## Background
We run trials for space projects and build our own test vehicles. A customer is designing a 300 kg, six-wheeled Mars rover. Its drivers and navigation engineers need a prototype that moves over our sand yard as the flight rover will over Mars. One will be built.

## Goals
- Press on the sand with 1.1 kN in all, within 15%, as the flight rover does on Mars.
- Cross steps and rocks of 250 mm with every wheel loaded.
- Drive up a 25° slope, and stand on it without power.
- Drive at 30 mm/s, turn on the spot and drive sideways.
- Walk out of soft sand by moving its wheels fore and aft in turn, and fold any leg by 80° to rehearse unfolding.
- Carry a stereo camera pair at least 1.8 m up that pans 140° each way and looks from 80° below the horizon to 25° above it, and a second, fixed pair lower down.
- Carry two fanless computers, 230 x 164 x 62 mm. Experimenters add and move equipment with hand tools.
- Let us swap a damaged wheel or steering drive in the yard without soldering.

## Constraints
- Fixed by the flight rover: wheels 250 mm across and 100 mm wide with twelve 8 mm grousers, axles 640 and 730 mm apart, track 1,200 mm. No rubber or air-filled tyres.
- Power comes from a 24 V, 40 A bench supply through a trailing cable.
- At most 1.9 m long, 1.6 m wide and 2.3 m high when standing.
- Fine, dry sand gets everywhere.
- A button on the rover and a radio stop each halt all motion.
- The camera head takes a 100 N push.
- This is a premium one-off: function comes before cost, but we buy what can be bought.
- The maker is a prototype shop with machining, sheet metal, welding, printing and an electronics bench. Its suppliers cover castings, composites, gears, heat treatment and plating.

---

## What the yard asks of each wheel
I size for 115 kg, which is 188 N a wheel, and for double that when a neighbour lifts off. On a 25° slope each wheel needs 1,100 N x sin 25° / 6 x 0.133 m = 10 N m. A wheel jammed against a rock sees its drive's peak of 57 N m, which is 57 / 0.133 = 430 N of thrust at the ground.

## Keeping six wheels on the sand
**1. Three free bogies.** Two side bogies pivot across the rover and carry four wheels. A rear one pivots fore and aft and carries two. The body rests on three pivots, so the ground sets the bogies' angles and every wheel keeps its load until a bogie meets its stops.
- Springs lose: to hold a wheel's load within 20% over 250 mm of travel, they would have to sink 250 / 0.2 = 1,250 mm under the weight.
- A rocker suspension also works, but needs a differential across the body.

A 250 mm step tilts a side bogie by asin(250/640) = 23° and the rear one by 12°. Groups of such rocks ask for more:
- With both wheels of one side bogie and the opposite rear wheel raised, the rear bogie turns 12 + 12 = 24° against the body.
- With one front wheel and both rear wheels raised, the body tips forward by asin((250 − 250/4) / (730 + 640/2)) = 10°, and that side bogie turns 23 + 10 = 33°.

Coated pins therefore stop the side bogies at 35° and the rear one at 25°; at 30° and 20° a wheel would lift. The pins are 16 mm thick. Pins of 20 mm would meet the side pivot housings 41 mm above and below the axis, past their edges at 40 mm; these meet them at 38 mm.

**2. Pivots.** Each is a solid 25 mm shaft of 42CrMo4 in two double-row bearings behind a lip seal. Both rear wheels at their peak bend it with an estimated 380 N m. That is 380,000 / (π x 25³ / 32) = 250 MPa, and about 415 MPa in the fillet, against 650 MPa of proof stress.

## A leg that drives, steers and walks
**3. Order of joints.** A knee on the bogie carries an arm, the arm carries the steering, and the steering carries the wheel. The steering axis passes through the middle of the tread, so wheel thrust has no lever on it.

**4. Motors turned through a corner.** A knee gearmotor with its brake is 96 mm long. In line with the knee it would stand far out of a beam 50 mm wide. A 9:1 worm set lets it lie inside the beam. The steering motor lies level for the same reason: upright, its 65 mm would stand on top of the gear. A strain-wave set follows each worm.

**5. Hub drive.** The motor sits inside the wheel's fixed hollow spindle, out of the sand.

| Joint | Needs | Gives, rated / peak | Total ratio |
|---|---|---|---|
| Drive | 10 N m on the slope | 28 / 57 N m | 2,500 |
| Steering | 0.7 x 188 N x 50 mm = 7 N m | 28 / 57 N m | 3,960 |
| Knee | 57 x 354 / 133 + 13 = 165 N m; about 200 on a 250 mm step | 87 / 200 N m | 17,280 |
| Tilt | 0.5 kg at 80 mm = 0.4 N m; 11 more under a 100 N push | 2 / 4 N m | bought unit |

Current limits hold the leg motors to these peaks. Steering and knee each run on two crossed-roller bearings, 50 x 66 x 8. A step loads the steering's pair with an estimated 6.8 kN of 17.6 kN. Drives and knees have power-off brakes.

## A metal wheel that still flattens
**6. Spring bands.** A rigid rim would touch firm ground along a line. Here three waved bands of stainless spring steel join hub and tread. The wheel should spring 5 mm under 188 N, which gives a contact 2 x √(125² − 120²) = 70 mm long. Two 210 mm discs catch the tread after 19 mm. Deflection and band stresses are estimates, to be tested.

## A body that clears rocks and can be rearranged
**7. Slotted profile.** A spine and a cross beam, both 40 x 80, form a T. A welded frame would be lighter, but each new instrument would mean drilling. The T's underside is 290 mm up.

**8. A tower for the electronics.** A computer slung under the T would leave 290 − 62 = 228 mm, too little for the rocks. The equipment therefore stands in an open tower, 336 x 230 mm in plan, where shelves and trays can be reached from around it. Equal wheel loads ask for a centre of mass 30 mm behind the middle axle, and the tower's middle stands 48 mm behind it. The price is a high centre of mass.

**9. Mast.** A carbon fibre tube, 56 x 52, carries a bought pan-tilt unit. A push of 100 N at the top of the cameras gives 100 N x (2.05 − 0.56) m = 149 N m at the top of the foot: 149,000 / 4,420 mm³ = 34 MPa, where such tubes bear some 300.

## Power, stopping and cables
**10. Supply.** Each bogie takes up to 10 A and the electronics 7 A, so 3 x 10 + 7 = 37 A of the 40 A.

**11. Stop.** Button and radio receiver lie in series in a safety relay's loop. The relay opens one contactor, which cuts all leg motors and the camera head. The brakes close and the computers stay on.

**12. Cables.** A drive board on each bogie keeps motor leads short; a feed with a data pair links it to the tower. Two round cables go down each leg from M12 plugs on the beam. Joints have lip seals, and cables enter the drives through rubber seals.

## Making one rover
- **Drive housings, leg brackets, knee arms:** milled from 6061. One rover doesn't pay for casting patterns. Inside corners are rounded for the cutter.
- **Hubs, rings, spindles:** turned. Bearing seat, thread and gear pilot of an output hub are cut in one chucking, so they share an axis. Output hubs, spindles and gear carriers are 7075.
- **Bands and treads:** laser-cut from 301 strip and rolled. The bands are then stress relieved and their edges polished.
- **Bogie beams:** 6061 box section, sawn, milled and TIG welded.
- **Chassis and tower:** 6063 profile, sawn, drilled and tapped in jigs.
- **Trays, shelves, board covers:** 5052 sheet, laser-cut and bent where needed.
- **Upper camera bar:** printed in PA12 powder, since its sloping wings would be slow to mill.
- **Bought:** gearmotors, gear sets, bearings, seals, pan-tilt unit, cameras, computers and rail-mounted electrics.

## Assembly and service
1. Build wheels, hub drives and the gear heads of steering and knee on the bench.
2. Weld the beams, fit their sockets, then slide the knee drives in from the open ends.
3. Bolt the T together and fit the bogies on their pivots.
4. Add the lower legs, then drive boards and covers.
5. Erect tower, mast and head; lay the cables; test the stop; zero the sensors.

A lower leg, with steering and wheel, comes off with four M5 screws, two pins and two plugs. A knee drive also needs the board cover opened.

## Check against the brief
- **1.1 kN on the sand:** to be weighed. The estimate is 100 kg (0.98 kN); the pieces and wiring add up to nearer 112 kg (1.10 kN). Both lie within 15%.
- **Wheels and stance:** met, metal wheels of 250 x 100 mm with twelve 8 mm grousers, axles 640 and 730 mm apart, track 1,200 mm.
- **Room over 250 mm rocks:** met on level, firm ground, 285 mm under the body with the wheels sprung.
- **250 mm step:** to be tested. The bogies have the travel for such rocks under any of the wheels, at most 33° of 35° at the sides and 24° of 25° at the rear, but the knee needs its whole 200 N m. Its gear set bears 229 N m; whether motor and worm do too must be worked out before release, so that the current limit can rise.
- **25° slope:** torque met, 10 N m of 28 rated, which leaves 18 for the sand's drag. Grip, brakes and tipping are to be tested.
- **30 mm/s:** met, 15°/s x 133 mm = 35 mm/s.
- **Turning and sideways driving:** met, steering turns ±95° and driving sideways takes 90°.
- **Walking and folding by 80°:** range met for any one leg, ±90°; whether walking frees the rover from soft sand is to be tested. Folding needs the body on a stand, because a free bogie tips toward a raised wheel. The controller must bar two poses: a knee folded more than 70° inward and steered more than 30°, and both knees of a side bogie more than 25° inward. A folded side leg bends its steering cable more tightly than is usual, so the cable's 295 mm loop must become longer.
- **Cameras:** met. The upper pair stays above 1.85 m, lenses included, pans ±159° and looks from straight down to 30° up. The fixed pair sits on the mast.
- **Computers and hand tools:** met, each 164 mm computer passes between posts 190 mm apart, though a diagonal brace has to come off before a computer does.
- **Swap in the yard:** met with a spare lower leg: four screws, two pins and two plugs, no soldering.
- **Supply:** met, 37 A of 40 with every leg motor at its current limit.
- **Size:** met, 1.64 x 1.38 m and at most 2.05 m high with the cameras raised, within 1.9 x 1.6 x 2.3 m.
- **Stop:** missed if the contactor welds, otherwise to be tested. There is no second contactor if the first welds, though a welded one bars the next start. A second one must go in series, with its mirror contact in the same reset loop. It is 36 mm wide and the power tray's rail has 11 mm left, so that tray and its wires have to be laid out afresh.
- **100 N push:** met by calculation for the mast tube, 34 MPa of some 300, missed by the head. At the rim of a lens it makes up to 100 N x 110 mm = 11 N m about the tilt axis and 100 N x 137 mm = 14 N m about the pan axis, which overcomes the motors' 4 N m, so the head gives way and is to be tested for damage. It needs a pan-tilt unit that holds at least 12 N m in tilt, the cameras' own 0.4 N m included, and 14 N m in pan; a heavier unit loads the mast more.
- **Sand:** to be tested at the sealed joints, missed on the tower's trays. Their terminals, breakers and contactor stand open to it, so both trays need covers.
- **Cost:** not costed.

The weakest structure is the root of a rear arm. A sideways push at peak torque under double load brings it to an estimated 109 MPa, of about 115 beside a weld. It needs a load test first. But 115 / 109 = 1.06 is too thin a margin for a weld that carries the rover: the root must be reinforced for the usual 1.5, so to 115 / 1.5 = 77 MPa, at some cost in weight.

I have still to draw five changes: the second contactor, the stronger rear arms, the tray covers, the longer steering loops and the pan-tilt unit. The model that follows shows the rover without them. The first four hold up its release, the pan-tilt unit only the order for the head.

design.py (build123d, millimetres) builds the pieces and their assembly, and ends with product, the parts list, where each made piece names the folder of its shop programs. Its other words: bodies: what moves as one, the first standing still; joins: how the copies of a body hold; joints: a tree, each at 0 in the pose drawn; stops: copies that meet at the end of a range; couples: gears, screws, belts and cables; rolls: how it runs on the floor; cables: drawn only; order: each copy with the way it comes from, and how far; show: about six seconds of the product at work; along: threaded on before the wire is fixed; yearly: how many are made in a year; spec: the ratings, loads, sizes and flows of such a product; drives: what moves each axis; tools: tool points with their payload; harnesses: wires and cables with their ends, holds and runs, cut to length. Part 1 of 5:

FILE: design.py
"""ExoMars breadboard rover: three free bogies, six walking, steered and driven legs, an electronics tower and a camera mast."""
from collections import defaultdict
from contextlib import contextmanager
from math import acos, atan2, cos, degrees, hypot, pi, radians, sin, sqrt, tan

from build123d import *


# Running gear: x is forward, y to the left
AXLE_Z, HALF_TRACK = 133, 600
X_FRONT, X_MIDDLE, X_REAR = 650, 10, -720
STEER_Z = AXLE_Z + 195  # underside of the steering housing
KNEE_OFFSET = 70  # knee axis to steering axis
KNEE_RANGE, STEER_RANGE, SIDE_RANGE, REAR_RANGE = 90, 95, 35, 25  # a knee both walks its wheel and folds its leg for stowing
OVERRUN = 2  # degrees from the end of a knee's or steering's range to its hard stop

# Wheel: z is outboard
TREAD_R, WHEEL_W = 125, 100
# The wheel springs 5 mm under its 188 N. The bands bear 450 MPa at 28 N m, 860 at twice the load and 57 N m, and 1000 at the stop discs (19 mm, 1.1 kN)
SPRING_STRIP = "1.4310 +C1700 to EN 10151, stress relieved 4 h at 350 C after forming, proof stress 1500 MPa at least"
TREAD_T, STRAP_T, WIDE_T, NARROW_T = 0.8, 1, 1, 1.2  # the narrow bands are longer, and thicker to take their share of the torque
GROUSERS, GROUSER_W, GROUSER_T = 12, 15, 1
GROUSER_H = AXLE_Z - TREAD_R
NOTCHES, NOTCH_PITCH, NOTCH_D = 9, 10, 3
RIVET_HOLE, RIVET_OUTER, RIVET_INNER = 3.2, 39, 13
SEAM_ANGLE, SEAM_GAP, STRAP_ANGLE = 15, 0.2, 14  # degrees; a riveted strap closes the tread between two grousers
STRAP_ROWS, STRAP_RIVETS = (SEAM_ANGLE - STRAP_ANGLE / 4, SEAM_ANGLE + STRAP_ANGLE / 4), [(0, -32), (0, 32)]
NARROW_W, WIDE_W, SEAT_W = 22, 44, 12
CROWN_R, CROWN_ANGLE, CROWN_FLAT, SHOULDER_R, WAIST_R = 94, 122, 1.5, 14, 11  # a band's broad lobe
NARROW_SEAT, WIDE_SEAT = 30, 90  # angle of each band's first hub seat
SEAT_L, SEAT_T = 20, 3
LAP_GAP = 0.03  # a band's ends overlap on its first seat, and the screw passes both
HUB_R, HUB_MID_R, HUB_MID_Z, HUB_END, HUB_LIP = 50, 60, 24, -48, 54
HUB_CROWN, HUB_FLAT_Z = 0.5, 27  # the hub stands this much proud of the flats that seat the bands
DISC_D, DISC_T, DISC_HOLES, DISC_HOLE_D, DISC_HOLE_PCD, DISC_PCD = 210, 2, 15, 28, 164, 110
HUB_RELIEF, HUB_RELIEF_Z, HUB_SCALLOP = 88, (-9, 29), (20, 45)  # lightening inside, and outside from an angle over an angle
HUB_LID_D, HUB_LID_T, HUB_LID_Z, HUB_LID_PCD, HUB_LID_SCREWS = 60, 1.5, -66, 52, 12
HUB_BEARING = (50, 65, 7)  # 61810
HUB_BEARING_Z, HUB_BORE, HUB_SEAL_Z, SPINDLE_END = (-21.5, 35), 61, 43, -22
CAP_PCD, CAP_SEAT_Z, CARRIER_PCD = 90, -54, 41
HUB_SEAL, CARRIER_SPIGOT_L, SPINDLE_BORE = (55, 68, 8), 10, 32
CENTRING_BUSH, CENTRING_Z = (12, 16, 12), -65  # a ground ring in the hub cap's bore centres the flexspline
FLOAT = 0.2  # radial travel of the wheel's wave generator on its Oldham hub
PRELOAD = 0.025  # the shim is peeled to the measured gap and this much more
DRIVE_MOTOR_Z, CARRIER_FLOOR_Z, DRIVE_GEAR_Z, SPINDLE_WIRE_Z = -31, -35, -45, 58.5

# Leg bracket, about the axle: y is up
LEG_W, LEG_IN, LEG_OUT, LEG_FLOOR = 96, 65, 90, 72
LEG_UNDER, LEG_TOP, LEG_BOSS_R, LEG_WIRE_Y = 141, 153, 45, 58
LEG_MOUNT_Y, LEG_TIE_Y = 124, 92
SPINDLE_SPIGOT = 40
LEG_SPIGOT, LEG_PCD, CLOCKING_HOLE, LEG_WIRE_D = 30, 40, 5.1, 18  # steering flange: 30 H7/g6, six M5 and a 5 mm dowel that only clocks it

# Gear head of the steering, and what the knee shares with it: z runs from the housing's face to the output
JOINT_D, JOINT_PCD, STACK, CAP_SEAT = 88, 77, 43.7, -46
RING_H, SEAL_RING_Z, FLANGE_Z, OUTPUT_Z = 17, 36, 36.5, 42
FLANGE_D, FLANGE_PCD, SPIGOT_D, SPIGOT_H = 84, 62, 50, 3
WAVE_D, WAVE_PCD, FLEX_PCD, FLEX_BORE, FLEX_Z = 70, 62, 26, 16, 10  # flat strain wave set of size 20
SPLINE_Z, WAVE_RATIO = (-4, 2), 100
# A 250 mm step tilts the steering with 176 N m: 6.8 kN of static equivalent load, against 1.8 x 9.8 kN of the pair; the knee takes 6.2 kN
ROLLER_BEARING = (50, 66, 8)  # two full-complement crossed rollers CRBS 508 V side by side
DISC_NUT_D, DISC_NUT_H, DISC_PITCH, DISC_SLOT = 56, 4, 0.75, (4, 1.2)  # the clamp disc screws on to the hub, and touches only the inner ring
ROLLER_Z, PAIR_W = FLEX_Z + DISC_NUT_H, 2 * ROLLER_BEARING[2]
NIP = 0.15  # gap under the seal ring, so that its screws clamp the outer rings
ROLLER_SHOULDER, COLLAR_D, PROUD = 60.5, 70, 2  # both bearings lie in one bore of the gear ring; the outer one stands proud and centres the seal ring
HUB_HOLLOW = 25  # lightens the output hubs
JOINT_SEAL, WEAR_SLEEVE = (55, 63, 5), (54, 55, 6)  # every lip runs on a hardened sleeve
RING_PIN_PCD, STOP_PCD, GROOVE_W, GROOVE_DEPTH = 79, 75, 7, 3.5  # a dowel that runs in a groove is the hard stop
RETAINER_D, RETAINER_T, RETAINER_HOLES = 44, 1.5, [(-17.5, 0), (17.5, 0)]
INPUT_BEARING, INPUT_BEARING_Z, INPUT_SHOULDERS = (10, 26, 12), -20, (13, 23)  # double row 3000
# Worm wheel, bearing and wave generator lie between the input shaft's head and its clip. The knee's 1.8 N m press a key's flank with 43 MPa
KEY_TIGHT = 0.02  # keyseats P9, the tight seat of DIN 6885 for drives that reverse
INPUT_Z, INPUT_HEAD, CLIP, CLIP_END = (-34.5, 6.5), 1.5, (8, 16, 1), 2.5  # DIN 6799: groove, outside, thickness
SHAFT_KEY, KEYWAY_DEPTHS, SHAFT_KEY_Z = (3, 10), (1.8, 1.4), (-26, -2.5)  # DIN 6885 A 3 x 3 x 10
WAVE_SCREW_Z, FLAT, MOTOR_SHAFT = 4.8, 0.5, 6  # a motor's shaft drives through a D-shaped bore
MODULE, WORM_TEETH, WORM_STARTS, WORM_PCD, PRESSURE_ANGLE, BACKLASH = 1, 36, 4, 12, 20, 0.15  # right-handed
WORM_Y, WORM_RATIO = (MODULE * WORM_TEETH + WORM_PCD) / 2, WORM_TEETH // WORM_STARTS
WORM_LEAD = pi * MODULE * WORM_STARTS
WORM_Z, WORM_ROOM, WORM_L, WORM_WHEEL_W = -26, 42, 20, 7
# The worm runs in two bearings, which pass its 100 N of thrust to the bore's floor and the motor's pilot; z is from the motor's face
WORM_BEARINGS = {"Worm neck bearing": ((10, 15, 4), 2), "Worm tip bearing": ((8, 14, 4), 33)}  # 61700 and MR148
WORM_FLOAT = 0.1
MOTOR_X, MOTOR_BORE, MOTOR_PILOT, MOTOR_HOLES = 22, 27, 15, [(0, -10), (0, 10)]
MOTOR_SCREW_X, BRAKE_MOTOR_L, STEER_MOTOR_L = -18, 96, 65
ROD_D, ROD_Z, SENSOR_HOLES = 3, (-38, 17), [(-8, 0), (8, 0)]
MAGNET_D, INPUT_BORE = 4, 4.6  # rod and magnet draw out through the input shaft with their gear head
CAP_SCREW_Z = -47.5  # seat of the four short screws of the steering cap
BOX_END, BOX_IN, BOX_OUT, BOX_UNDER, BOX_WIRE_X = 108, 48, 7, -8, 100
CHANNEL = (14, -37)  # way of the steering sensor's wires
LID_T, LID_HOLES = 2, [(11.5, -12.5), (43.5, -12.5), (43.5, -39.5)]
ARM_STEP, ARM_FACE, ARM_END = 56, 71, 32
ARM_SCREWS, ARM_PINS = [(x, y) for x in (-24, -7) for y in (-11, 11)], [(12, 0), (KNEE_OFFSET, 0)]
KNEE_Z = STEER_Z - WORM_Z
REGISTER, SLIP, LOOSE = 0.01, 0.03, 0.15  # play of a spigot that centres a gear (turned to its measured bore), of a close and of a free one, taken off the male part
TIGHT, SNUG = 0.02, 0.01  # interference of a bearing in an N7 bore and on a k6 shaft; shoulders take the thrust
INPUT_SEAT, WORM_SEAT, SLEEVE_SEAT = INPUT_BEARING[1] - TIGHT, WORM_BEARINGS["Worm tip bearing"][0][1] - SNUG, WEAR_SLEEVE[0] + 0.06

# Gear head of the knee. A wheel at its peak torque loads it with 57 x 354 / 133 + 13 = 165 N m, a 250 mm step with 200 N m
KNEE_WAVE_D, KNEE_PCD, KNEE_PILOT, CUP_D, CUP_BOSS, CUP_PCD, CUP_BORE = 85, 76, 67, 62, 40, 30, 20  # high-torque cup set of size 25
KNEE_SPLINE_Z, CUP_Z, KNEE_RATIO = (-5, 5), 29, 160
KNEE_ROLLER_Z, KNEE_SEAL_Z, KNEE_OUTPUT_Z, KNEE_OUTPUT_PCD = CUP_Z + DISC_NUT_H, 55, 58.5, 40
KNEE_RING_Z = KNEE_ROLLER_Z + PAIR_W - PROUD
KNEE_SCREW_Z, KNEE_PIN_Z, KNEE_STOP_Z, SEAL_SCREW_Z, ARM_SCREW_Z = 13, -10, (40, 60), 50.5, 64.5
KNEE_INPUT_Z, KNEE_ROD_Z = (INPUT_Z[0], 11.5), (-36, 34)
KNEE_STACK, KNEE_SENSOR_Z, KNEE_LEAD_Z = 43, -41, -49.5
KNEE_CAP_Z, KNEE_CAP_SEAT, KNEE_CAP_PCD = -53, -50, 74
DUST_RING = (JOINT_D - 2, 95, 8)  # it is stretched on to the gear ring
LEAD_D, LOOM_D = 2, {"DRIVE": 4.8, "STEER": 5.7}  # a sensor's lead, and the one round cable of a wheel or steering drive
LEAD_SEAL = (LEAD_D, 4, 6)  # rubber bush round a sensor's lead where it leaves a knee cap or pivot cover
# Blind holes that lighten the housings, under the steering cap and inside the beam: diameter, depth, places
STEER_LIGHTENING = (12, 32, [(-29, -4), (-22, -19), (-8, -28), (8, -28), (22, -19), (29, -4)])
KNEE_LIGHTENING = (16, 26, [(-39, -34), (-34, -15), (-18, -30), (17, -30), (33, -15), (38, -34)])

# Bogies
BEAM_H, BEAM_W, BEAM_WALL, BEAM_Y, BEAM_OVER = 100, 50, 3, 460, 52
KNEE_SPAN = (X_FRONT - X_MIDDLE) / 2 - KNEE_OFFSET
BLOCK_END, BLOCK_PLAY, KEY_L, KEY_W = 50, 1, 7, 10  # the knee housing clears the raw tube; bored openings locate it
BEAM_CAP_HOLES, LEG_SOCKET_X, KNEE_LEAD = [(0, -38), (0, 38)], (62, 92), (77, 15)
PIVOT_X, PIVOT_Z = (X_FRONT + X_MIDDLE) / 2, 330
PAD_L, PAD_T, PAD_Y = 130, 16, (-40, 70)  # its welds lie at the beam's corners
REAR_PAD_L, REAR_PAD_H, REAR_STOP_R = 32, 72, 70
FORK_T, FORK_LIP, FORK_STEM, FORK_W, FORK_H, FORK_THROAT = 12, 4, 56, 144, 100, 52  # bracket of the rear pivot
REAR_W, REAR_H, REAR_WALL, REAR_X, REAR_Z, REAR_SLOPE = 90, 80, 5, -500, 398, 16
PLATE_T = 3
REAR_HALF = BEAM_Y + BEAM_W / 2 - PLATE_T
REAR_ARM_L = 180  # the arm's bottom wall lands on the rear beam, and the seam closes all round
REAR_NOTCH = (REAR_X - REAR_W / 2 - X_REAR - KNEE_OFFSET, REAR_Z - REAR_H / 2 - KNEE_Z)  # where the beam's corner lies from the knee
HATCH_Y, HATCH_W, HATCH_L, HATCH_HOLES = 250, 84, 90, [(0, -37), (0, 37)]
# Both rear wheels at 57 N m bend the solid rear shaft with 380 N m: 250 MPa, 415 in its fillet, against 650 of proof stress; a bearing takes 5.4 of its 11 kN
PIVOT_BEARING, PIVOT_BEARING_Z = (25, 47, 16), (28, 99)  # double row 3005-2RS
PIVOT_SHOULDER_Z, PIVOT_FILLET = 19, 2.5  # a hardened collar clears the fillet, backs the inner ring and carries the seal's lip
PIVOT_SEAL, PIVOT_JOURNAL, PIVOT_WAIST, PIVOT_BORE = (35, 47, 7), 24.99, 24.6, 42  # the inner rings slide on, g6, and the locknut clamps them
PIVOT_SEAT = PIVOT_BEARING[1] - TIGHT
PIVOT_NOSE, PIVOT_TAIL, PIVOT_END, PIVOT_COVER = 20, 121, 126, 27
MAGNET_SEAT_D, MAGNET_SEAT_DEPTH = 6.1, 1  # shallow, so that the steel shaft does not short the pivot magnet's poles
PIVOT_W, PIVOT_H, PIVOT_BACK, PIVOT_SLEEVE = 60, 80, 40, 56
SHAFT_FLANGE_D, SHAFT_FLANGE_T, SHAFT_PCD, SHAFT_PILOT = 76, 10, 60, 30
COVER_HOLES = [(x, y) for x in (-22, 22) for y in (-32, 32)]
MOUNT_Z, MOUNT_PITCH, TONGUE_W, TONGUE_H = 73, 25, 5, 1.7  # two tongues key a side pivot housing in the cross beam's slots
PIVOT_MOUNTS = [(y, MOUNT_Z + k * MOUNT_PITCH) for y in (-30, 30) for k in (-1, 0, 1)]
STOP_D, STOP_L, STOP_THREAD, STOP_STUD = 16, 30, 8, 14
BOARD_L, BOARD_W, BOARD_T, BOARD_Z, SPACER_L = 210, 42, 2, 5, 40
BOARD_HOLES = [(x, y) for x in (-64, 64) for y in (-16, 16)]
CASE_L, CASE_H, CASE_T, WIRE_SLOT_X = 262, 47.5, 1.5, 116
LEAD_HOLE, CASE_LEAD = 5, (46, 16)  # grommet of a sensor's lead, and its place along and down the board cover
CASE_TOP = BOARD_Z + BOARD_T + SPACER_L + CASE_T
GASKET_T, GASKET_W = 1.5, 5  # foam under the cover, squeezed to 1

# Pins of the drive board's plugs; A and B are the legs at its +x and -x ends
FEED_PINS, PIVOT_PINS = ["+24V_MOTOR", "GND", "+24V_LOGIC", "CAN_H", "CAN_L"], ["A_3V3", "GND", "PIVOT_ANGLE"]
LEG_PLUGS = {(end, axis): f"J{3 * e + a + 1}" for e, end in enumerate("AB") for a, axis in enumerate(("DRIVE", "KNEE", "STEER"))}
KNEE_SENSOR_PLUGS = {"A": "J10", "B": "J11"}
LIMIT_AMPS = {"DRIVE": 1.9, "STEER": 1.5, "KNEE": 1.4}  # 57, 57 and 200 N m through 2500, 3960 and 17280 to 1
BOGIE_AMPS = round(2 * sum(LIMIT_AMPS.values()) + 4 * 2 / 24)  # six motors at their limits and four brakes


def leg_pins(end, axis):
    name = f"{end}_{axis}"
    motor = [f"{name}_M1", f"{name}_M2", f"{end}_3V3", "GND", f"{name}_ENC_A", f"{name}_ENC_B"]
    brake = ["+24V_BRAKES", f"{name}_BRAKE"]
    return motor + {"DRIVE": brake, "STEER": [f"{end}_3V3", "GND", f"{name}_ANGLE"], "KNEE": brake + [None, None]}[axis]  # 8, 9 and 10 ways: no plug fits its neighbour


# Chassis and tower: slotted profile on a 20 mm grid, slot 5, M5 cores
CELL, SLOT_W, SLOT_LIP, SLOT_DEPTH, WEB_DEPTH, CORE_D, CORE_TAP = 20, 5.2, 1.8, 6.5, 14.5, 4.2, 20
HEAD_BORE = 9.5  # sinks a screw's head past the lips, onto the core
DECK_Z = PIVOT_Z + 2 * CELL
CROSS_X, CROSS_L = PIVOT_X - PIVOT_BACK - CELL, 770
UPRIGHT_X, UPRIGHT_L = -382, 150
SPINE_X = UPRIGHT_X + 2 * CELL
SPINE_L = CROSS_X - CELL - SPINE_X
BOOM_POST_L, BOOM_L, SENSOR_X, SENSOR_PLATE_T = 130, 260, -540, 6
BOOM_Z = PIVOT_Z - 2 * CELL + UPRIGHT_L + BOOM_POST_L + CELL
SENSOR_PLATE_HOLES, IMU_HOLES = [(-70, -10), (70, 10)], [(-27, 0), (27, 0)]
# A black plate and a black bracket flank each base rail of the tower; x is from the rail, z from the deck
GUARD_X, GUARD_Z, GUARD_W, GUARD_H, GUARD_T = -19, -40, 50, 66, 4
TOWER_ANGLE, BRACKET_X = (40, 60, 6), 48  # stock angle: flange, leg, wall
BRACKET_SPAN = (-CELL / 2, BRACKET_X + GUARD_W / 2)
BRACKET_SCREWS, GUARD_HOLES = [(BRACKET_X, z) for z in (-30, -50)], [(0, -CELL / 2), (0, CELL / 2)]
CHOCK_L, CHOCK_T = 46, 10  # on top of the spine, against the rear base rail
TOWER_X, TOWER_Y, TOWER_TOP = (-196, 120), 105, 1610
TOWER_MID = sum(TOWER_X) / 2
POST_Z = DECK_Z + CELL
POST_L = TOWER_TOP - POST_Z
LONG_L, SHORT_L = TOWER_X[1] - TOWER_X[0] - CELL, 2 * TOWER_Y - CELL
SHELF_Z, TRAY_Z = (640, 802), (1162, 1326)
LONG_RAIL_Z, SHORT_RAIL_Z = (POST_Z + 30, TOWER_TOP - 10), (SHELF_Z[0] - 10, SHELF_Z[1] - 10, TOWER_TOP - 18)
BRACE_Z, BASE_BOLT_Y = (440, 970), 50
BRACE_SPAN = hypot(2 * TOWER_Y, BRACE_Z[1] - BRACE_Z[0])
SHEET_T, TRAY_W, TRAY_H, SHELF_W = 2, 230, 70, 150
TRAY_SCREWS = [(y, 50) for y in (-TOWER_Y, TOWER_Y)]
PANEL_Z = 36
SHELLS = {"E": (25, 19.3), "A": (33.3, 27.5), "B": (47, 41.3)}  # D-sub to IEC 60807-3, upright: screw pitch and length of the rear shell
SHELL_W, SHELL_PLAY = 10.7, 1.2
# Each use has a connector that mates with no other: shell, insert and gender of the socket; a W insert has power contacts
CONNECTORS = {"D-sub": ("E", "9", "female"), "Bus": ("E", "9", "male"), "Computer": ("A", "15", "female"), "Feed": ("A", "7W2", "female"),
              "Supply": ("B", "9W4", "female"), "Link": ("B", "9W4", "male")}
POWER_SOCKETS = {"computers": ("Computer", -10), "head": ("D-sub", 30), "supply": ("Supply", 70)}
DATA_SOCKETS = {"CAN": ("Bus", -72), "right": ("Feed", -36), "rear": ("Feed", 0), "left": ("Feed", 36), "link": ("Link", 72)}
INLET_Y, STOP_Y, RESET_Y = -62, 60, 28
DIN_Y, DIN_RAILS = -62, {"Power": (-25, 150), "Data": (0, 260)}  # EN 60715 rail 35 x 7.5 of each tray: middle and length
DIN_HOLES = {tray: [(middle + s * (length / 2 - 7), DIN_Y) for s in (-1, 1)] for tray, (middle, length) in DIN_RAILS.items()}
MODULE_X, CLINCH_HOLE = 92, 5.4
RECEIVER, RECEIVER_X, RECEIVER_Y = (44, 32, 70), 104, -9
MODULE_HOLES = {"Power": [(MODULE_X, y) for y in (-105, 15)], "Data": [(RECEIVER_X + x, RECEIVER_Y) for x in (-29, 29)]}
RETURN_L, RETURN_H = 28, 62  # flanges that stiffen the upper tray's walls
SHELF_HOLES = [(x - TOWER_MID, y) for x in TOWER_X for y in (-60, 60)]
PC_L, PC_W, PC_H = 230, 164, 62
PC_HOLES = [(x, y) for x in (-95, 95) for y in (-60, 60)]
PC_PLATE_T, PC_PLATE_SCREWS = 3, [(s * (PC_L / 2 - 6), z) for s in (-1, 1) for z in (6, PC_H - 6)]
RADIO_X, RADIO_W, RADIO_H, RADIO_T, RADIO_HOLES = -52, 128, 134, 30, (-40, 40)
CONTROLLER_Z = 1085

# Mast and cameras
MAST_X, MAST_D, MAST_WALL, FOOT_Z, HEAD_Z = 338, 56, 2, 463, 1800
FOOT_D, FOOT_H, FOOT_PCD, FOOT_RIM, FOOT_COLLAR, FOOT_RIB = 184, 97, 160, 8, 68, 10
MAST_PLATE_T, MAST_POST_Y, PLUG_T, HEAD_PCD = 10, 72, 6, 72
MAST_POST_L = FOOT_Z - MAST_PLATE_T - DECK_Z
MAST_Z = FOOT_Z + FOOT_RIM
MAST_L = HEAD_Z - PLUG_T - MAST_Z
MAST_POST_SCREWS = [(CROSS_X + u, s * MAST_POST_Y + v) for s in (-1, 1) for u in (-10, 10) for v in (-10, 10)]
CLAMP_Z, CLAMP_H, CLAMP_D, CLAMP_EAR, CLAMP_BACK, CLAMP_SCREW_Y = 858, 38, 68, 10, 42, 36
CLAMP_HOLES = [(y, 16) for y in (-15, 15)]
BASELINE, CAMERA_W, CAMERA_HOLES = 150, 29, [(-8, 0), (8, 0)]
LOW_PITCH, LOW_T, LOW_RISE, LOW_SHELF, LOW_W = 18, 3, 44, 44, 190
PAN_Z, TILT_Z, PLATFORM_Z = 85, 134, 160  # above the head's base
PAN_RANGE, TILT_RANGE = 159, 60  # the cameras look from straight down to 30 degrees above the horizon
HEAD_PITCH, BAR_SEAT, BAR_HOLES = 30, (24, 37), [(8, -14), (8, 14)]
# The stereo bracket's outlines: back, front, half the width. Its foot lies on the platform, its deck under the cameras
BAR_FOOT, BAR_FOOT_T, BAR_DECK, BAR_DECK_T = (-20, 28, 36), 6, (-32, 15, 92), 8
BAR_NOTCH = ((-30, 18, 22), (-42, 6, 58))  # between the wings and open to the rear: at the foot and at the deck
BAR_BROW_T, BAR_BROW_H = 8, 30


def circle_of(count, diameter, start=0):
    return [(diameter / 2 * cos(radians(a)), diameter / 2 * sin(radians(a))) for a in (start + 360 * k / count for k in range(count))]


def stop_offset(half_width, rise, angle):
    """How far from the pivot a stop pin stands, to meet a face of that half width at that angle."""
    return (half_width + STOP_D / 2 + rise * sin(radians(angle))) / cos(radians(angle))


# Two opposite pins meet at each end of a bogie's swing, so the bearings take none of their force
SIDE_STOPS = [(s * stop_offset(PIVOT_W / 2, abs(rise), SIDE_RANGE), rise) for rise in (9, -9) for s in (-1, 1)]
REAR_STOPS = [(-REAR_STOP_R, 0), (REAR_STOP_R, 0)]
FORK_GAP = 2 * REAR_STOP_R * sin(radians(REAR_RANGE)) + STOP_D
SHAFT_HOLES, RING_PIN, HUB_LID_HOLES = circle_of(6, SHAFT_PCD, 30), circle_of(1, RING_PIN_PCD, 135), circle_of(HUB_LID_SCREWS, HUB_LID_PCD)
KNEE_SCREWS, KNEE_PINS = circle_of(4, KNEE_PCD, -15) + circle_of(4, KNEE_PCD, 15), circle_of(2, KNEE_PCD, 135)
SEAL_SCREWS, KNEE_OUTPUT_HOLES = circle_of(4, KNEE_PCD) + circle_of(2, KNEE_PCD, 135), circle_of(8, KNEE_OUTPUT_PCD, 22.5)
KNEE_STOP_ANGLE = 225
# 57 N m load each of a flexspline's three spring pins with 1.5 of its 5.6 kN; friction alone holds 85 N m at the gear carrier and 96 at the circular spline
FLEX_SCREWS, FLEX_PINS, SPLINE_SCREWS = circle_of(6, FLEX_PCD, 30), circle_of(3, FLEX_PCD), circle_of(8, WAVE_PCD, 22.5)
CARRIER_SCREWS, CARRIER_PINS = circle_of(6, CARRIER_PCD, 30), circle_of(2, CARRIER_PCD)
CUP_SCREWS, CUP_PINS = circle_of(8, CUP_PCD), circle_of(4, CUP_PCD + 4, 22.5)
LEG_SCREWS, STOP_DOWEL_Z = circle_of(6, LEG_PCD), (SEAL_RING_Z - 3, SEAL_RING_Z + 13)
KNEE_STOP_HOLES = [p for slope in (-REAR_SLOPE, 0, REAR_SLOPE) for p in circle_of(1, KNEE_PCD, KNEE_STOP_ANGLE + slope)]  # one for each lie of the beam
FOOT_HOLES, FOOT_DRAINS = circle_of(6, FOOT_PCD, 30), circle_of(6, 40, 30)
CUT = Mode.SUBTRACT
CENTRE = [(0, 0)]
ALONG_X, ALONG_Y = Plane.YZ, Plane.ZX  # spots are (y, z) and (z, x)


# ---------------------------------------------------------------- features

def boss(d, z0, z1, spots=CENTRE, on=Plane.XY, mode=Mode.ADD):
    with Locations(*[on.location * Pos(u, v, (z0 + z1) / 2) for u, v in spots]):
        Cylinder(d / 2, abs(z1 - z0), mode=mode)


def hole(d, z0, z1, spots=CENTRE, on=Plane.XY):
    boss(d, z0, z1, spots, on, CUT)


def countersink(d, z, depth, spots=CENTRE, on=Plane.XY):
    """A 90 degree cone, d across at z; a negative depth goes down."""
    with Locations(*[on.location * Pos(u, v, z + depth / 2) * Rot(180 * (depth < 0), 0, 0) for u, v in spots]):
        Cone(d / 2, d / 2 - abs(depth), abs(depth), mode=CUT)


def block(x0, x1, y0, y1, z0, z1, r=0, on=Plane.XY, mode=Mode.ADD):
    with BuildSketch(on.offset(z0), mode=Mode.PRIVATE) as outline:
        with Locations(((x0 + x1) / 2, (y0 + y1) / 2)):
            RectangleRounded(abs(x1 - x0), abs(y1 - y0), r) if r else Rectangle(abs(x1 - x0), abs(y1 - y0))
    extrude(outline.sketch, z1 - z0, dir=on.z_dir, mode=mode)


def pocket(*sizes, **more):
    block(*sizes, **more, mode=CUT)


def prism(corners, z0, z1, on=Plane.XY, mode=Mode.ADD):
    with BuildSketch(on.offset(z0), mode=Mode.PRIVATE) as outline:
        Polygon(*corners, align=None)
    extrude(outline.sketch, z1 - z0, dir=on.z_dir, mode=mode)


def hexagon(flats, z0, z1, mode=Mode.ADD):
    prism(circle_of(6, flats / cos(radians(30))), z0, z1, mode=mode)


def d_bore(z0, z1, flat_from):
    """A sliding fit on a motor's shaft and its flat."""
    hole(MOTOR_SHAFT + 2 * SLIP, z0, flat_from)
    with BuildSketch(Plane.XY.offset(flat_from), mode=Mode.PRIVATE) as outline:
        Circle(MOTOR_SHAFT / 2 + SLIP)
        split(bisect_by=Plane.YZ.offset(MOTOR_SHAFT / 2 - FLAT + SLIP), keep=Keep.BOTTOM)
    extrude(outline.sketch, z1 - flat_from, dir=(0, 0, 1), mode=CUT)


def keyed_bore(z0, z1):
    half = (SHAFT_KEY[0] + SLIP) / 2
    hole(INPUT_BEARING[0], z0, z1)
    pocket(0, INPUT_BEARING[0] / 2 + KEYWAY_DEPTHS[1], -half, half, z0, z1)


def parallel_key(z, mode=Mode.ADD, tight=0):
    """As it lies in the input shaft."""
    width, length = (size - tight for size in SHAFT_KEY)
    with BuildSketch(ALONG_X.offset(INPUT_BEARING[0] / 2 - KEYWAY_DEPTHS[0]), mode=Mode.PRIVATE) as outline:
        with Locations((0, z)):
            SlotOverall(length, width, rotation=90)
    extrude(outline.sketch, width, dir=(1, 0, 0), mode=mode)


def arc_groove(diameter, start, sweep, width, z0, z1):
    with BuildSketch(Plane.XY.offset(z0), mode=Mode.PRIVATE) as outline:
        with BuildLine(mode=Mode.PRIVATE):
            middle = CenterArc((0, 0), diameter / 2, start, sweep)
        SlotArc(middle, width)
    extrude(outline.sketch, z1 - z0, dir=(0, 0, 1), mode=CUT)


def stop_groove(diameter, middle, limit, pin, z0, z1):
    """A pin in it meets an end OVERRUN beyond that limit."""
    half = limit + OVERRUN - degrees((GROOVE_W - pin) / diameter)
    arc_groove(diameter, middle - half, 2 * half, GROOVE_W, z0, z1)


def helical_teeth(count, flank, first, middle, width, lead):
    """Right-handed teeth; flank is (radius, half the tooth's angle) at root, pitch and tip, and a tooth stands at the angle first at z = middle."""
    twist, edges = 360 * width / lead, []

    def at(tooth, r, angle):
        return (*circle_of(1, 2 * r, first - twist / 2 + 360 * tooth / count + angle)[0], middle - width / 2)

    for k in range(count):
        rise, fall = [at(k, r, -half) for r, half in flank], [at(k, r, half) for r, half in flank[::-1]]
        tip, root = [rise[2], at(k, flank[2][0], 0), fall[0]], [fall[2], at(k + 0.5, flank[0][0], 0), at(k + 1, flank[0][0], -flank[0][1])]
        edges += [Edge.make_three_point_arc(*points) for points in (rise, tip, fall, root)]
    add(Solid.extrude_linear_with_rotation(Face(Wire(edges)), (0, 0, middle - width / 2), (0, 0, width), twist))


def chamfered(corners):
    """The points of an outline whose corners are (u, v) or (u, v, chamfer)."""
    points = []
    for before, (u, v, *size), after in zip([corners[-1], *corners], corners, [*corners[1:], corners[0]]):
        for other in (before, after) if size else ():
            step = size[0] / hypot(other[0] - u, other[1] - v)
            points.append((u + (other[0] - u) * step, v + (other[1] - v) * step))
        points += [] if size else [(u, v)]
    return points


def turn(*corners, mode=Mode.ADD):
    """Revolves a section about z; a corner is (diameter, z) or (diameter, z, chamfer)."""
    with BuildSketch(Plane.XZ, mode=Mode.PRIVATE) as half:
        Polygon(*chamfered([(d / 2, *rest) for d, *rest in corners]), align=None)
    revolve(half.sketch, Axis.Z, mode=mode)


def strip(start, heading, steps, t, width):
    """Bent sheet, with its metal left of a path of flats (a length) and bends (angle to the left, inner radius)."""
    at, ahead, sides = Vector(*start), Vector(1, 0).rotate(Axis.Z, heading), []
    ends = [Edge.make_line(at, at + ahead.rotate(Axis.Z, 90) * t)]
    for step in steps:
        left = ahead.rotate(Axis.Z, 90)
        if isinstance(step, tuple):
            angle, r = step
            centre = at + left * (r + t if angle > 0 else -r)
            sides += [Edge.make_three_point_arc(*[centre + (at + left * u - centre).rotate(Axis.Z, angle * k / 2) for k in range(3)]) for u in (0, t)]
            at, ahead = centre + (at - centre).rotate(Axis.Z, angle), ahead.rotate(Axis.Z, angle)
        else:
            sides += [Edge.make_line(at + left * u, at + left * u + ahead * step) for u in (0, t)]
            at += ahead * step
    ends.append(Edge.make_line(at, at + ahead.rotate(Axis.Z, 90) * t))
    extrude(Pos(0, 0, -width / 2) * Face(Wire(sides + ends)), width, dir=(0, 0, 1))


def radial(angle):
    """A plane through z that faces outward at that angle; its y is z."""
    return Plane((0, 0, 0), x_dir=(-sin(radians(angle)), cos(radians(angle)), 0), z_dir=(cos(radians(angle)), sin(radians(angle)), 0))


def swapped(spots):
    return [(v, u) for u, v in spots]


# ---------------------------------------------------------------- wheel and hub drive

def rivet_row(angle):
    """Where across the tread the two rivets of the grouser at that angle sit."""
    z = RIVET_INNER if angle % 120 == NARROW_SEAT else RIVET_OUTER
    return [(0, -z), (0, z)]


GROUSER_ANGLES = range(0, 360, 360 // GROUSERS)
GROUSER = ((-GROUSER_W / 2, 0), 0, [GROUSER_W - 2 * GROUSER_T, (90, GROUSER_T), GROUSER_H - 2 * GROUSER_T], GROUSER_T, WHEEL_W)
NOTCH_Z = [NOTCH_PITCH * (k - (NOTCHES - 1) / 2) for k in range(NOTCHES)]
GROUSER_HOLES = (-RIVET_OUTER, -RIVET_INNER, RIVET_INNER, RIVET_OUTER)


def hoop_path(radius, start, sweep, t):
    return circle_of(1, 2 * radius, start)[0], start + 90, [(sweep, radius - t)], t, WHEEL_W


TREAD = hoop_path(TREAD_R, SEAM_ANGLE + SEAM_GAP / 2, 360 - SEAM_GAP, TREAD_T)
STRAP = hoop_path(TREAD_R + STRAP_T, SEAM_ANGLE - STRAP_ANGLE / 2, STRAP_ANGLE, STRAP_T)


def make_tread():
    with BuildPart() as tread:
        strip(*TREAD)
        for angle in GROUSER_ANGLES:
            hole(RIVET_HOLE, TREAD_R - 2, TREAD_R + 1, rivet_row(angle), radial(angle))
        for angle in STRAP_ROWS:
            hole(RIVET_HOLE, TREAD_R - 2, TREAD_R + 1, STRAP_RIVETS, radial(angle))
    return tread.part


def make_seam_strap():
    with BuildPart() as strap:
        strip(*STRAP)
        for angle in STRAP_ROWS:
            hole(RIVET_HOLE, TREAD_R - 1, TREAD_R + 2, STRAP_RIVETS, radial(angle))
    return strap.part


def make_grouser():
    with BuildPart() as grouser:
        strip(*GROUSER)
        hole(RIVET_HOLE, 0, GROUSER_T, [(z, 0) for z in GROUSER_HOLES], ALONG_Y)
        hole(NOTCH_D, 0, GROUSER_W, [(GROUSER_H, z) for z in NOTCH_Z], ALONG_X)  # serrated edge
    return grouser.part


def half_wave(seat_r, t):
    """The angle of the waist and the length of the flank, from a seat at that radius to a lobe."""
    crown = Vector(TREAD_R - TREAD_T - t - CROWN_R, 0).rotate(Axis.Z, 60)
    shoulder = crown + Vector(CROWN_R - SHOULDER_R, -CROWN_FLAT).rotate(Axis.Z, 60 - CROWN_ANGLE / 2)
    back, ahead = seat_r + t + WAIST_R - shoulder.X, shoulder.Y - SEAT_W / 2
    radii = SHOULDER_R + WAIST_R + t
    flank = sqrt(back ** 2 + ahead ** 2 - radii ** 2)
    return degrees(atan2(ahead, back) - atan2(flank, radii)), flank


def band_path(hub_r, t, width):
    """Three lobes that touch the tread, between three flat seats on the hub."""
    steps, rest = [SEAT_W], 60 - CROWN_ANGLE / 2
    for next_seat in (hub_r, hub_r, hub_r + t + LAP_GAP):
        (out, rise), (home, fall) = half_wave(hub_r, t), half_wave(next_seat, t)
        steps += [(-out, WAIST_R), rise, (out + rest, SHOULDER_R), CROWN_FLAT, (CROWN_ANGLE, CROWN_R), CROWN_FLAT, (home + rest, SHOULDER_R), fall,
                  (-home, WAIST_R), SEAT_W]
    return (hub_r + t, -SEAT_W / 2), 90, steps, t, width


def spring_band(hub_r, t, width, rivets):
    with BuildPart() as band:
        strip(*band_path(hub_r, t, width))
        for angle in (0, 120, 240):
            hole(4.5, hub_r - 1, hub_r + 3, on=radial(angle))
            hole(RIVET_HOLE, TREAD_R - 3, TREAD_R, rivets, radial(angle + 60))
    return band.part


def make_narrow_band():
    return spring_band(HUB_R, NARROW_T, NARROW_W, CENTRE)


def make_wide_band():
    return spring_band(HUB_MID_R, WIDE_T, WIDE_W, rivet_row(NARROW_SEAT))


def make_seating_plate():
    with BuildPart() as plate:
        block(-SEAT_W / 2, SEAT_W / 2, -SEAT_L / 2, SEAT_L / 2, 0, SEAT_T, r=2)
        hole(4.5, 0, SEAT_T)
    return plate.part


def make_stop_disc():
    with BuildPart() as disc:
        boss(DISC_D, 0, DISC_T)
        hole(2 * (HUB_R + HUB_CROWN) + 0.3, 0, DISC_T)
        hole(DISC_HOLE_D, 0, DISC_T, circle_of(DISC_HOLES, DISC_HOLE_PCD))
        hole(3.4, 0, DISC_T, circle_of(3, DISC_PCD))
    return disc.part


def make_wheel_hub():
    end, middle, seat = 2 * (HUB_R + HUB_CROWN), 2 * (HUB_MID_R + HUB_CROWN), HUB_BEARING[1] - TIGHT
    inner, outer = HUB_BEARING_Z
    with BuildPart() as hub:
        turn((80, HUB_END, 0.5), (end, HUB_END, 0.5), (end, -HUB_MID_Z), (middle, -HUB_MID_Z, 0.5), (middle, HUB_MID_Z, 0.5), (end, HUB_MID_Z),
             (end, HUB_LIP, 0.5), (FLANGE_D + 2, HUB_LIP, 0.5), (FLANGE_D + 2, 51),  # labyrinth lip round the spindle's flange
             (68, 51, 0.5), (68, HUB_SEAL_Z), (seat, HUB_SEAL_Z, 0.5), (seat, outer), (HUB_BORE, outer),
             (HUB_BORE, inner + HUB_BEARING[2]), (seat, inner + HUB_BEARING[2]), (seat, inner, 0.5), (80, inner))
        hole(HUB_RELIEF, *HUB_RELIEF_Z)
        hole(4, HUB_END, HUB_END + 11, circle_of(6, CAP_PCD))
        for side in (-1, 1):
            hole(3, side * HUB_MID_Z, side * (HUB_MID_Z - 9), circle_of(3, DISC_PCD))
        for angle in (0, 120, 240):
            arc_groove(middle + 4, angle + HUB_SCALLOP[0], HUB_SCALLOP[1], 22, -HUB_MID_Z, HUB_MID_Z)
            for z0, z1 in ((HUB_END, -HUB_FLAT_Z), (HUB_FLAT_Z, HUB_LIP)):
                pocket(-SEAT_W, SEAT_W, z0, z1, HUB_R, HUB_R + 1, on=radial(NARROW_SEAT + angle))
            pocket(-SEAT_W, SEAT_W, -HUB_MID_Z, HUB_MID_Z, HUB_MID_R, HUB_MID_R + 1, on=radial(WIDE_SEAT + angle))
            hole(4, HUB_R - 12, HUB_R, [(0, -RIVET_OUTER), (0, RIVET_OUTER)], radial(NARROW_SEAT + angle))
            hole(4, HUB_MID_R - 12, HUB_MID_R, on=radial(WIDE_SEAT + angle))
    return hub.part


def make_hub_cap():
    face, floor, (way_in, bush, _) = HUB_END, DRIVE_GEAR_Z - FLEX_Z, CENTRING_BUSH  # the gear is greased through the bush
    with BuildPart() as cap:
        turn((way_in, HUB_LID_Z), (HUB_LID_D + 1, HUB_LID_Z), (2 * HUB_R, -56), (2 * HUB_R, face, 0.5), (80 - REGISTER, face), (80 - REGISTER, face + 3, 0.5),
             (74, face + 3, 0.5), (74, floor), (bush - 2 * TIGHT, floor, 0.5), (bush - 2 * TIGHT, CENTRING_Z), (way_in, CENTRING_Z))
        hole(4, floor, HUB_LID_Z, FLEX_SCREWS)
        hole(4 - SNUG, floor, floor - 6, FLEX_PINS)
        hole(3, HUB_LID_Z, HUB_LID_Z + 9, HUB_LID_HOLES)
        hole(4.5, CAP_SEAT_Z, face, circle_of(6, CAP_PCD))
        hole(7.5, HUB_LID_Z, CAP_SEAT_Z, circle_of(6, CAP_PCD))
    return cap.part


def make_hub_lid():
    with BuildPart() as lid:
        boss(HUB_LID_D, 0, HUB_LID_T)
        hole(3.4, 0, HUB_LID_T, HUB_LID_HOLES)
    return lid.part


def make_wheel_spindle():
    end, shoulder, journal = SPINDLE_END, HUB_BEARING_Z[1] + HUB_BEARING[2], HUB_BEARING[0]
    stop = shoulder + WEAR_SLEEVE[2]
    with BuildPart() as spindle:
        turn((0, 72), (SPINDLE_BORE, 72), (SPINDLE_BORE, end, 0.5), (journal, end, 0.5),
             (journal, shoulder), (SLEEVE_SEAT, shoulder, 0.3), (SLEEVE_SEAT, stop), (WEAR_SLEEVE[1], stop), (WEAR_SLEEVE[1], 52),
             (FLANGE_D, 52, 0.5), (FLANGE_D, LEG_IN, 0.5), (SPINDLE_SPIGOT - SLIP, LEG_IN), (SPINDLE_SPIGOT - SLIP, 80, 1), (0, 80))
        hole(5, 52, LEG_IN, circle_of(6, FLANGE_PCD))
        hole(4, end, end + 11, CARRIER_SCREWS)
        hole(4 - SNUG, end, end + 5, CARRIER_PINS)
        hole(9, 0, FLANGE_D / 2, [(SPINDLE_WIRE_Z, 0)], ALONG_Y)  # way of the motor's wires
    return spindle.part


def make_gear_carrier():
    end, seat, spigot = SPINDLE_END, DRIVE_GEAR_Z - SPLINE_Z[0], SPINDLE_BORE - REGISTER
    with BuildPart() as carrier:
        turn((MOTOR_PILOT, CARRIER_FLOOR_Z), (52, CARRIER_FLOOR_Z), (52, seat), (WAVE_D, seat), (WAVE_D, seat - 2, 0.5), (76, seat - 2, 0.5),
             (76, end - 2, 0.5), (54, end - 2), (54, end), (spigot, end), (spigot, end + CARRIER_SPIGOT_L, 0.5), (MOTOR_BORE, end + CARRIER_SPIGOT_L, 0.5),
             (MOTOR_BORE, DRIVE_MOTOR_Z), (MOTOR_PILOT, DRIVE_MOTOR_Z, 0.3))
        hole(4.5, CARRIER_FLOOR_Z, end, CARRIER_SCREWS)
        hole(4, CARRIER_FLOOR_Z, end, CARRIER_PINS)
        hole(3.4, CARRIER_FLOOR_Z, DRIVE_MOTOR_Z, MOTOR_HOLES)
        hole(3, seat, seat + 10, SPLINE_SCREWS)
    return carrier.part


def make_leg_bracket():
    half = LEG_W / 2
    with BuildPart() as bracket:
        with BuildSketch(ALONG_X) as side:
            Polygon(*chamfered([(-half, LEG_IN), (LEG_UNDER, LEG_IN), (LEG_UNDER, -half), (LEG_TOP, -half), (LEG_TOP, LEG_OUT, 14), (-half, LEG_OUT)]),
                    align=None)
            fillet(side.vertices().sort_by_distance((LEG_UNDER, LEG_IN, 0))[0], 11)
        extrude(amount=half, both=True)
        fillet(bracket.edges().filter_by(Axis.Z).group_by(Axis.Y)[0], half - 0.5)  # round about the axle
        fillet(bracket.edges().filter_by(Axis.Y).group_by(Axis.Z)[0], half - 0.5)  # round about the steering axis
        with BuildSketch(Plane.XY.offset(LEG_FLOOR)) as recess:
            Rectangle(LEG_W - 8, LEG_TOP + 20, align=(Align.CENTER, Align.MIN))
            Circle(LEG_BOSS_R, mode=CUT)
            fillet(recess.vertices().group_by(Axis.Y)[0], 7)
        extrude(amount=LEG_OUT - LEG_FLOOR, mode=CUT)
        hole(SPINDLE_SPIGOT, LEG_IN, LEG_OUT)
        countersink(SPINDLE_SPIGOT + 2, LEG_OUT, -1)
        hole(5.5, LEG_IN, LEG_OUT, circle_of(6, FLANGE_PCD))
        hole(9.5, LEG_OUT - 6, LEG_OUT, circle_of(6, FLANGE_PCD))
        hole(LEG_WIRE_D, LEG_IN, LEG_FLOOR, [(0, LEG_WIRE_Y)])
        hole(3.5, LEG_IN, LEG_FLOOR, [(-6, LEG_TIE_Y), (6, LEG_TIE_Y)])  # for a cable tie
        hole(LEG_SPIGOT, LEG_TOP - SPIGOT_H - 0.5, LEG_TOP, on=ALONG_Y)
        countersink(LEG_SPIGOT + 1, LEG_TOP, -0.5, on=ALONG_Y)
        hole(CLOCKING_HOLE, LEG_TOP + OUTPUT_Z - STOP_DOWEL_Z[1] - 0.5, LEG_TOP, circle_of(2, STOP_PCD), ALONG_Y)  # a dowel hole for each hand of steering
        hole(5.5, LEG_UNDER, LEG_TOP, swapped(LEG_SCREWS), ALONG_Y)
        countersink(11.2, LEG_UNDER, 3, swapped(LEG_SCREWS), ALONG_Y)
    return bracket.part

# ---------------------------------------------------------------- steering and knee

def worm_case(stack, end, lightening, *gear_seat):
    """The inside that steering and knee housings share."""
    y, shoulder, ((_, _, width), tip) = WORM_Y, INPUT_SHOULDERS[1], WORM_BEARINGS["Worm tip bearing"]
    turn((0, 0), *gear_seat, (INPUT_SEAT, -8, 0.5), (INPUT_SEAT, INPUT_BEARING_Z),
         (shoulder, INPUT_BEARING_Z), (shoulder, -21.5), (WORM_ROOM, -21.5), (WORM_ROOM, 0.5 - stack), (WORM_ROOM + 1, -stack), (0, -stack), mode=CUT)
    hole(3, -17, -8, RETAINER_HOLES)
    for d, floor in ((MOTOR_BORE, 0), (MOTOR_PILOT, tip), (WORM_SEAT, tip + width), (12, tip + width + 1)):
        hole(d, MOTOR_X - floor, end, [(y, WORM_Z)], ALONG_X)
    screws = [(y, WORM_Z + v) for _, v in MOTOR_HOLES]
    hole(3.4, MOTOR_SCREW_X, MOTOR_X, screws, ALONG_X)
    hole(6.5, -BEAM_OVER, MOTOR_SCREW_X, screws, ALONG_X)
    d, depth, spots = lightening
    hole(d, -stack, depth - stack, spots)


def steering_housing(hand):
    with BuildPart() as housing:
        with BuildSketch() as plan:
            Circle(JOINT_D / 2)
            with Locations(((BOX_END - ARM_END) / 2, (BOX_IN + BOX_OUT) / 2)):
                Rectangle(BOX_END + ARM_END, BOX_IN - BOX_OUT)
            fillet([plan.vertices().sort_by_distance(p)[0] for p in ((JOINT_D / 2, BOX_OUT, 0), (-ARM_END, 30, 0))], 11)
        extrude(amount=-STACK)
        pocket(56, BOX_END, 0, BOX_IN, BOX_UNDER, 0)
        worm_case(STACK, BOX_END, STEER_LIGHTENING, (WAVE_D + 1, 0), (WAVE_D, -0.5), (WAVE_D, -8))
        hole(4.5, -STACK, 0, circle_of(4, JOINT_PCD))
        hole(3, -STACK, 6 - STACK, circle_of(4, JOINT_PCD, 45))
        hole(8, 14, BOX_END, [CHANNEL], ALONG_X)
        hole(10, -STACK, WORM_Z, [(BOX_WIRE_X, WORM_Y)])
        hole(3, BOX_END - 9, BOX_END, LID_HOLES, ALONG_X)
        hole(5, BOX_IN - 13, BOX_IN, [(WORM_Z + z, x) for x, z in ARM_SCREWS], ALONG_Y)
        hole(6, BOX_IN - 6, BOX_IN, [(WORM_Z, x) for x, _ in ARM_PINS], ALONG_Y)
        if hand < 0:
            mirror(about=Plane.XZ, mode=Mode.REPLACE)
        hole(5, -6, 0, RING_PIN)
    return housing.part


def make_left_steering_housing():
    return steering_housing(1)


def make_right_steering_housing():
    return steering_housing(-1)


def knee_housing(hand):
    half = BEAM_H / 2 - BEAM_WALL - BLOCK_PLAY
    with BuildPart() as housing:
        block(-BEAM_OVER, BLOCK_END, -half, half, -KNEE_STACK, 0)
        chamfer(housing.edges().filter_by(Axis.Z).group_by(Axis.X)[-1], 1)  # leads into the beam
        for side in (-1, 1):
            pocket(-BEAM_OVER, BLOCK_END, side * (half - 2), side * half, -KNEE_STACK, 2 - KNEE_STACK)  # clears the tube's inside corners
        block(-BEAM_OVER, KEY_L - BEAM_OVER, (0.1 - KEY_W) / 2, (KEY_W - 0.1) / 2, 0, BEAM_W - BEAM_WALL - KNEE_STACK, r=1)  # key in the beam's slot
        worm_case(KNEE_STACK, BLOCK_END, KNEE_LIGHTENING,
                  (KNEE_WAVE_D + 1, 0), (KNEE_WAVE_D, -0.5), (KNEE_WAVE_D, KNEE_SPLINE_Z[0]), (CUP_D + 3, KNEE_SPLINE_Z[0]), (CUP_D + 3, -8))
        hole(4, KNEE_SPLINE_Z[0] - 10, KNEE_SPLINE_Z[0], KNEE_SCREWS)
        hole(6, -KNEE_STACK, 17 - KNEE_STACK, circle_of(4, KNEE_CAP_PCD))
        hole(3, -BEAM_OVER, 8 - BEAM_OVER, [(y, BEAM_W / 2 - BEAM_WALL - KNEE_STACK) for _, y in BEAM_CAP_HOLES], ALONG_X)
        if hand < 0:
            mirror(about=Plane.XZ, mode=Mode.REPLACE)
        hole(5, KNEE_PIN_Z, KNEE_SPLINE_Z[0], KNEE_PINS)
    return housing.part


def make_left_knee_housing():
    return knee_housing(1)


def make_right_knee_housing():
    return knee_housing(-1)


def make_motor_lid():
    with BuildPart() as lid:
        block(BOX_OUT, BOX_IN, -STACK, BOX_UNDER, 0, LID_T, r=1)
        hole(3.4, 0, LID_T, LID_HOLES)
    return lid.part


def make_gear_ring():
    seat, top, bore = ROLLER_BEARING[1], ROLLER_Z + PAIR_W - PROUD, DISC_NUT_D + 1
    with BuildPart() as ring:
        turn((WAVE_D, 0, 0.5), (JOINT_D, 0, 0.5), (JOINT_D, RING_H, 0.5), (COLLAR_D - LOOSE, RING_H), (COLLAR_D - LOOSE, top, 0.3), (seat, top, 0.3),
             (seat, ROLLER_Z), (ROLLER_SHOULDER, ROLLER_Z), (ROLLER_SHOULDER, ROLLER_Z - 1), (bore, ROLLER_Z - 1), (bore, SPLINE_Z[1]), (WAVE_D, SPLINE_Z[1]))
        hole(3, SPLINE_Z[1], SPLINE_Z[1] + 8.5, SPLINE_SCREWS)
        hole(4.5, 0, RING_H, circle_of(4, JOINT_PCD))
        hole(5, 0, 7, RING_PIN)
    return ring.part


def make_seal_ring():
    shoulder, (_, seat, width) = ROLLER_Z + PAIR_W, JOINT_SEAL
    step = shoulder - PROUD + 2 * NIP
    with BuildPart() as ring:
        turn((COLLAR_D, RING_H + NIP, 0.5), (JOINT_D, RING_H + NIP, 0.5), (JOINT_D, SEAL_RING_Z, 1), (seat, SEAL_RING_Z, 0.5), (seat, SEAL_RING_Z - width),
             (ROLLER_SHOULDER, SEAL_RING_Z - width), (ROLLER_SHOULDER, shoulder), (ROLLER_BEARING[1], shoulder), (ROLLER_BEARING[1], step, 0.3), (COLLAR_D, step))
        stop_groove(STOP_PCD, 90, STEER_RANGE, 5, SEAL_RING_Z - GROOVE_DEPTH, SEAL_RING_Z)
        hole(4, RING_H, RING_H + 11, circle_of(4, JOINT_PCD))
    return ring.part


def make_output_hub():
    seat, shoulder, top = ROLLER_BEARING[0] + SNUG, ROLLER_Z + PAIR_W, OUTPUT_Z + SPIGOT_H
    with BuildPart() as hub:
        turn((0, 8), (FLEX_BORE - REGISTER, 8, 0.5), (FLEX_BORE - REGISTER, FLEX_Z), (seat, FLEX_Z, 0.5), (seat, shoulder),
             (SLEEVE_SEAT, shoulder, 0.3), (SLEEVE_SEAT, FLANGE_Z), (FLANGE_D, FLANGE_Z, 0.5), (FLANGE_D, OUTPUT_Z, 0.5),
             (LEG_SPIGOT - SLIP, OUTPUT_Z), (LEG_SPIGOT - SLIP, top, 0.5), (HUB_HOLLOW, top, 0.5), (HUB_HOLLOW, 26), (0, 26))
        hole(ROD_D + 0.05, 8, ROD_Z[1])
        hole(4, FLEX_Z, FLEX_Z + 13, FLEX_SCREWS)
        hole(4 - SNUG, FLEX_Z, FLEX_Z + 6, FLEX_PINS)
        hole(5, OUTPUT_Z - 11, OUTPUT_Z, LEG_SCREWS)
        hole(5 - SNUG, FLANGE_Z, OUTPUT_Z, circle_of(1, STOP_PCD, 90))
    return hub.part


def make_clamp_disc():
    """A ring nut M50 x 0.75 with slots for a spanner; steering and knee share it."""
    bore, (width, depth) = ROLLER_BEARING[0], DISC_SLOT
    with BuildPart() as disc:
        turn((bore, 0), (DISC_NUT_D, 0, 0.3), (DISC_NUT_D, DISC_NUT_H, 0.5), (bore, DISC_NUT_H))
        for angle in (0, 90):
            Box(2 * DISC_NUT_D, width, 2 * depth, rotation=(0, 0, angle), mode=CUT)
    return disc.part


def make_knee_gear_ring():
    seat, foot, web = ROLLER_BEARING[1], KNEE_SPLINE_Z[1], CUP_Z + 0.5
    with BuildPart() as ring:
        turn((KNEE_PILOT, foot, 0.5), (JOINT_D, foot, 0.5), (JOINT_D, KNEE_RING_Z, 0.5), (seat, KNEE_RING_Z, 0.3), (seat, KNEE_ROLLER_Z),
             (ROLLER_SHOULDER, KNEE_ROLLER_Z), (ROLLER_SHOULDER, web), (KNEE_PILOT, web))
        hole(4.5, foot, KNEE_SCREW_Z, KNEE_SCREWS)
        hole(7.4, KNEE_SCREW_Z, KNEE_RING_Z, KNEE_SCREWS)
        hole(4, KNEE_RING_Z - 10, KNEE_RING_Z, SEAL_SCREWS)
        hole(6, KNEE_STOP_Z[0], KNEE_RING_Z, KNEE_STOP_HOLES)
    return ring.part


def make_knee_seal_ring():
    recess, shoulder, (_, seat, width) = ROLLER_BEARING[1], KNEE_ROLLER_Z + PAIR_W, JOINT_SEAL
    with BuildPart() as ring:
        turn((ROLLER_SHOULDER, shoulder), (recess, shoulder), (recess, KNEE_RING_Z + NIP, 0.3), (JOINT_D, KNEE_RING_Z + NIP, 0.5), (JOINT_D, KNEE_SEAL_Z, 0.5),
             (seat, KNEE_SEAL_Z, 0.5), (seat, KNEE_SEAL_Z - width), (ROLLER_SHOULDER, KNEE_SEAL_Z - width))
        hole(4.5, KNEE_RING_Z, KNEE_SEAL_Z, SEAL_SCREWS)
        hole(8, SEAL_SCREW_Z, KNEE_SEAL_Z, SEAL_SCREWS)
        hole(6, KNEE_RING_Z, KNEE_SEAL_Z, KNEE_STOP_HOLES)
    return ring.part


def make_knee_output_hub():
    seat, shoulder, nose = ROLLER_BEARING[0] + SNUG, KNEE_ROLLER_Z + PAIR_W, CUP_Z - 3.5
    land = KNEE_SEAL_Z + 0.5
    with BuildPart() as hub:
        turn((0, nose), (CUP_BORE - REGISTER, nose, 0.5), (CUP_BORE - REGISTER, CUP_Z), (seat, CUP_Z, 0.5), (seat, shoulder), (SLEEVE_SEAT, shoulder, 0.3),
             (SLEEVE_SEAT, land, 0.5), (SPIGOT_D - SLIP, land), (SPIGOT_D - SLIP, KNEE_OUTPUT_Z, 0.5),
             (HUB_HOLLOW, KNEE_OUTPUT_Z, 0.5), (HUB_HOLLOW, KNEE_OUTPUT_Z - 12), (0, KNEE_OUTPUT_Z - 12))
        hole(ROD_D + 0.05, nose, KNEE_ROD_Z[1])
        hole(6, CUP_Z, CUP_Z + 15.5, CUP_SCREWS)
        hole(4 - SNUG, CUP_Z, CUP_Z + 6, CUP_PINS)
        hole(6, KNEE_OUTPUT_Z - 13.5, KNEE_OUTPUT_Z, KNEE_OUTPUT_HOLES)
    return hub.part


def make_bearing_retainer():
    with BuildPart() as retainer:
        boss(RETAINER_D, 0, RETAINER_T)
        hole(INPUT_SHOULDERS[1], 0, RETAINER_T)
        hole(3.4, 0, RETAINER_T, RETAINER_HOLES)
    return retainer.part


def input_shaft(low, high):
    d, head, groove = INPUT_BEARING[0] - SNUG, INPUT_SHOULDERS[0], high - CLIP_END
    with BuildPart() as shaft:
        turn((INPUT_BORE, low), (head, low, 0.3), (head, low + INPUT_HEAD), (d, low + INPUT_HEAD), (d, high, 0.4), (INPUT_BORE, high))
        turn((CLIP[0], groove), (head, groove), (head, groove + CLIP[2] + 0.05), (CLIP[0], groove + CLIP[2] + 0.05), mode=CUT)
        for z in SHAFT_KEY_Z:
            parallel_key(z, CUT, KEY_TIGHT)
    return shaft.part


def make_input_shaft():
    return input_shaft(*INPUT_Z)


def make_knee_input_shaft():
    return input_shaft(*KNEE_INPUT_Z)


def sensor_rod(low, high):
    with BuildPart() as rod:
        boss(ROD_D, low, high)
    return rod.part


def make_sensor_rod():
    return sensor_rod(*ROD_Z)


def make_knee_sensor_rod():
    return sensor_rod(*KNEE_ROD_Z)
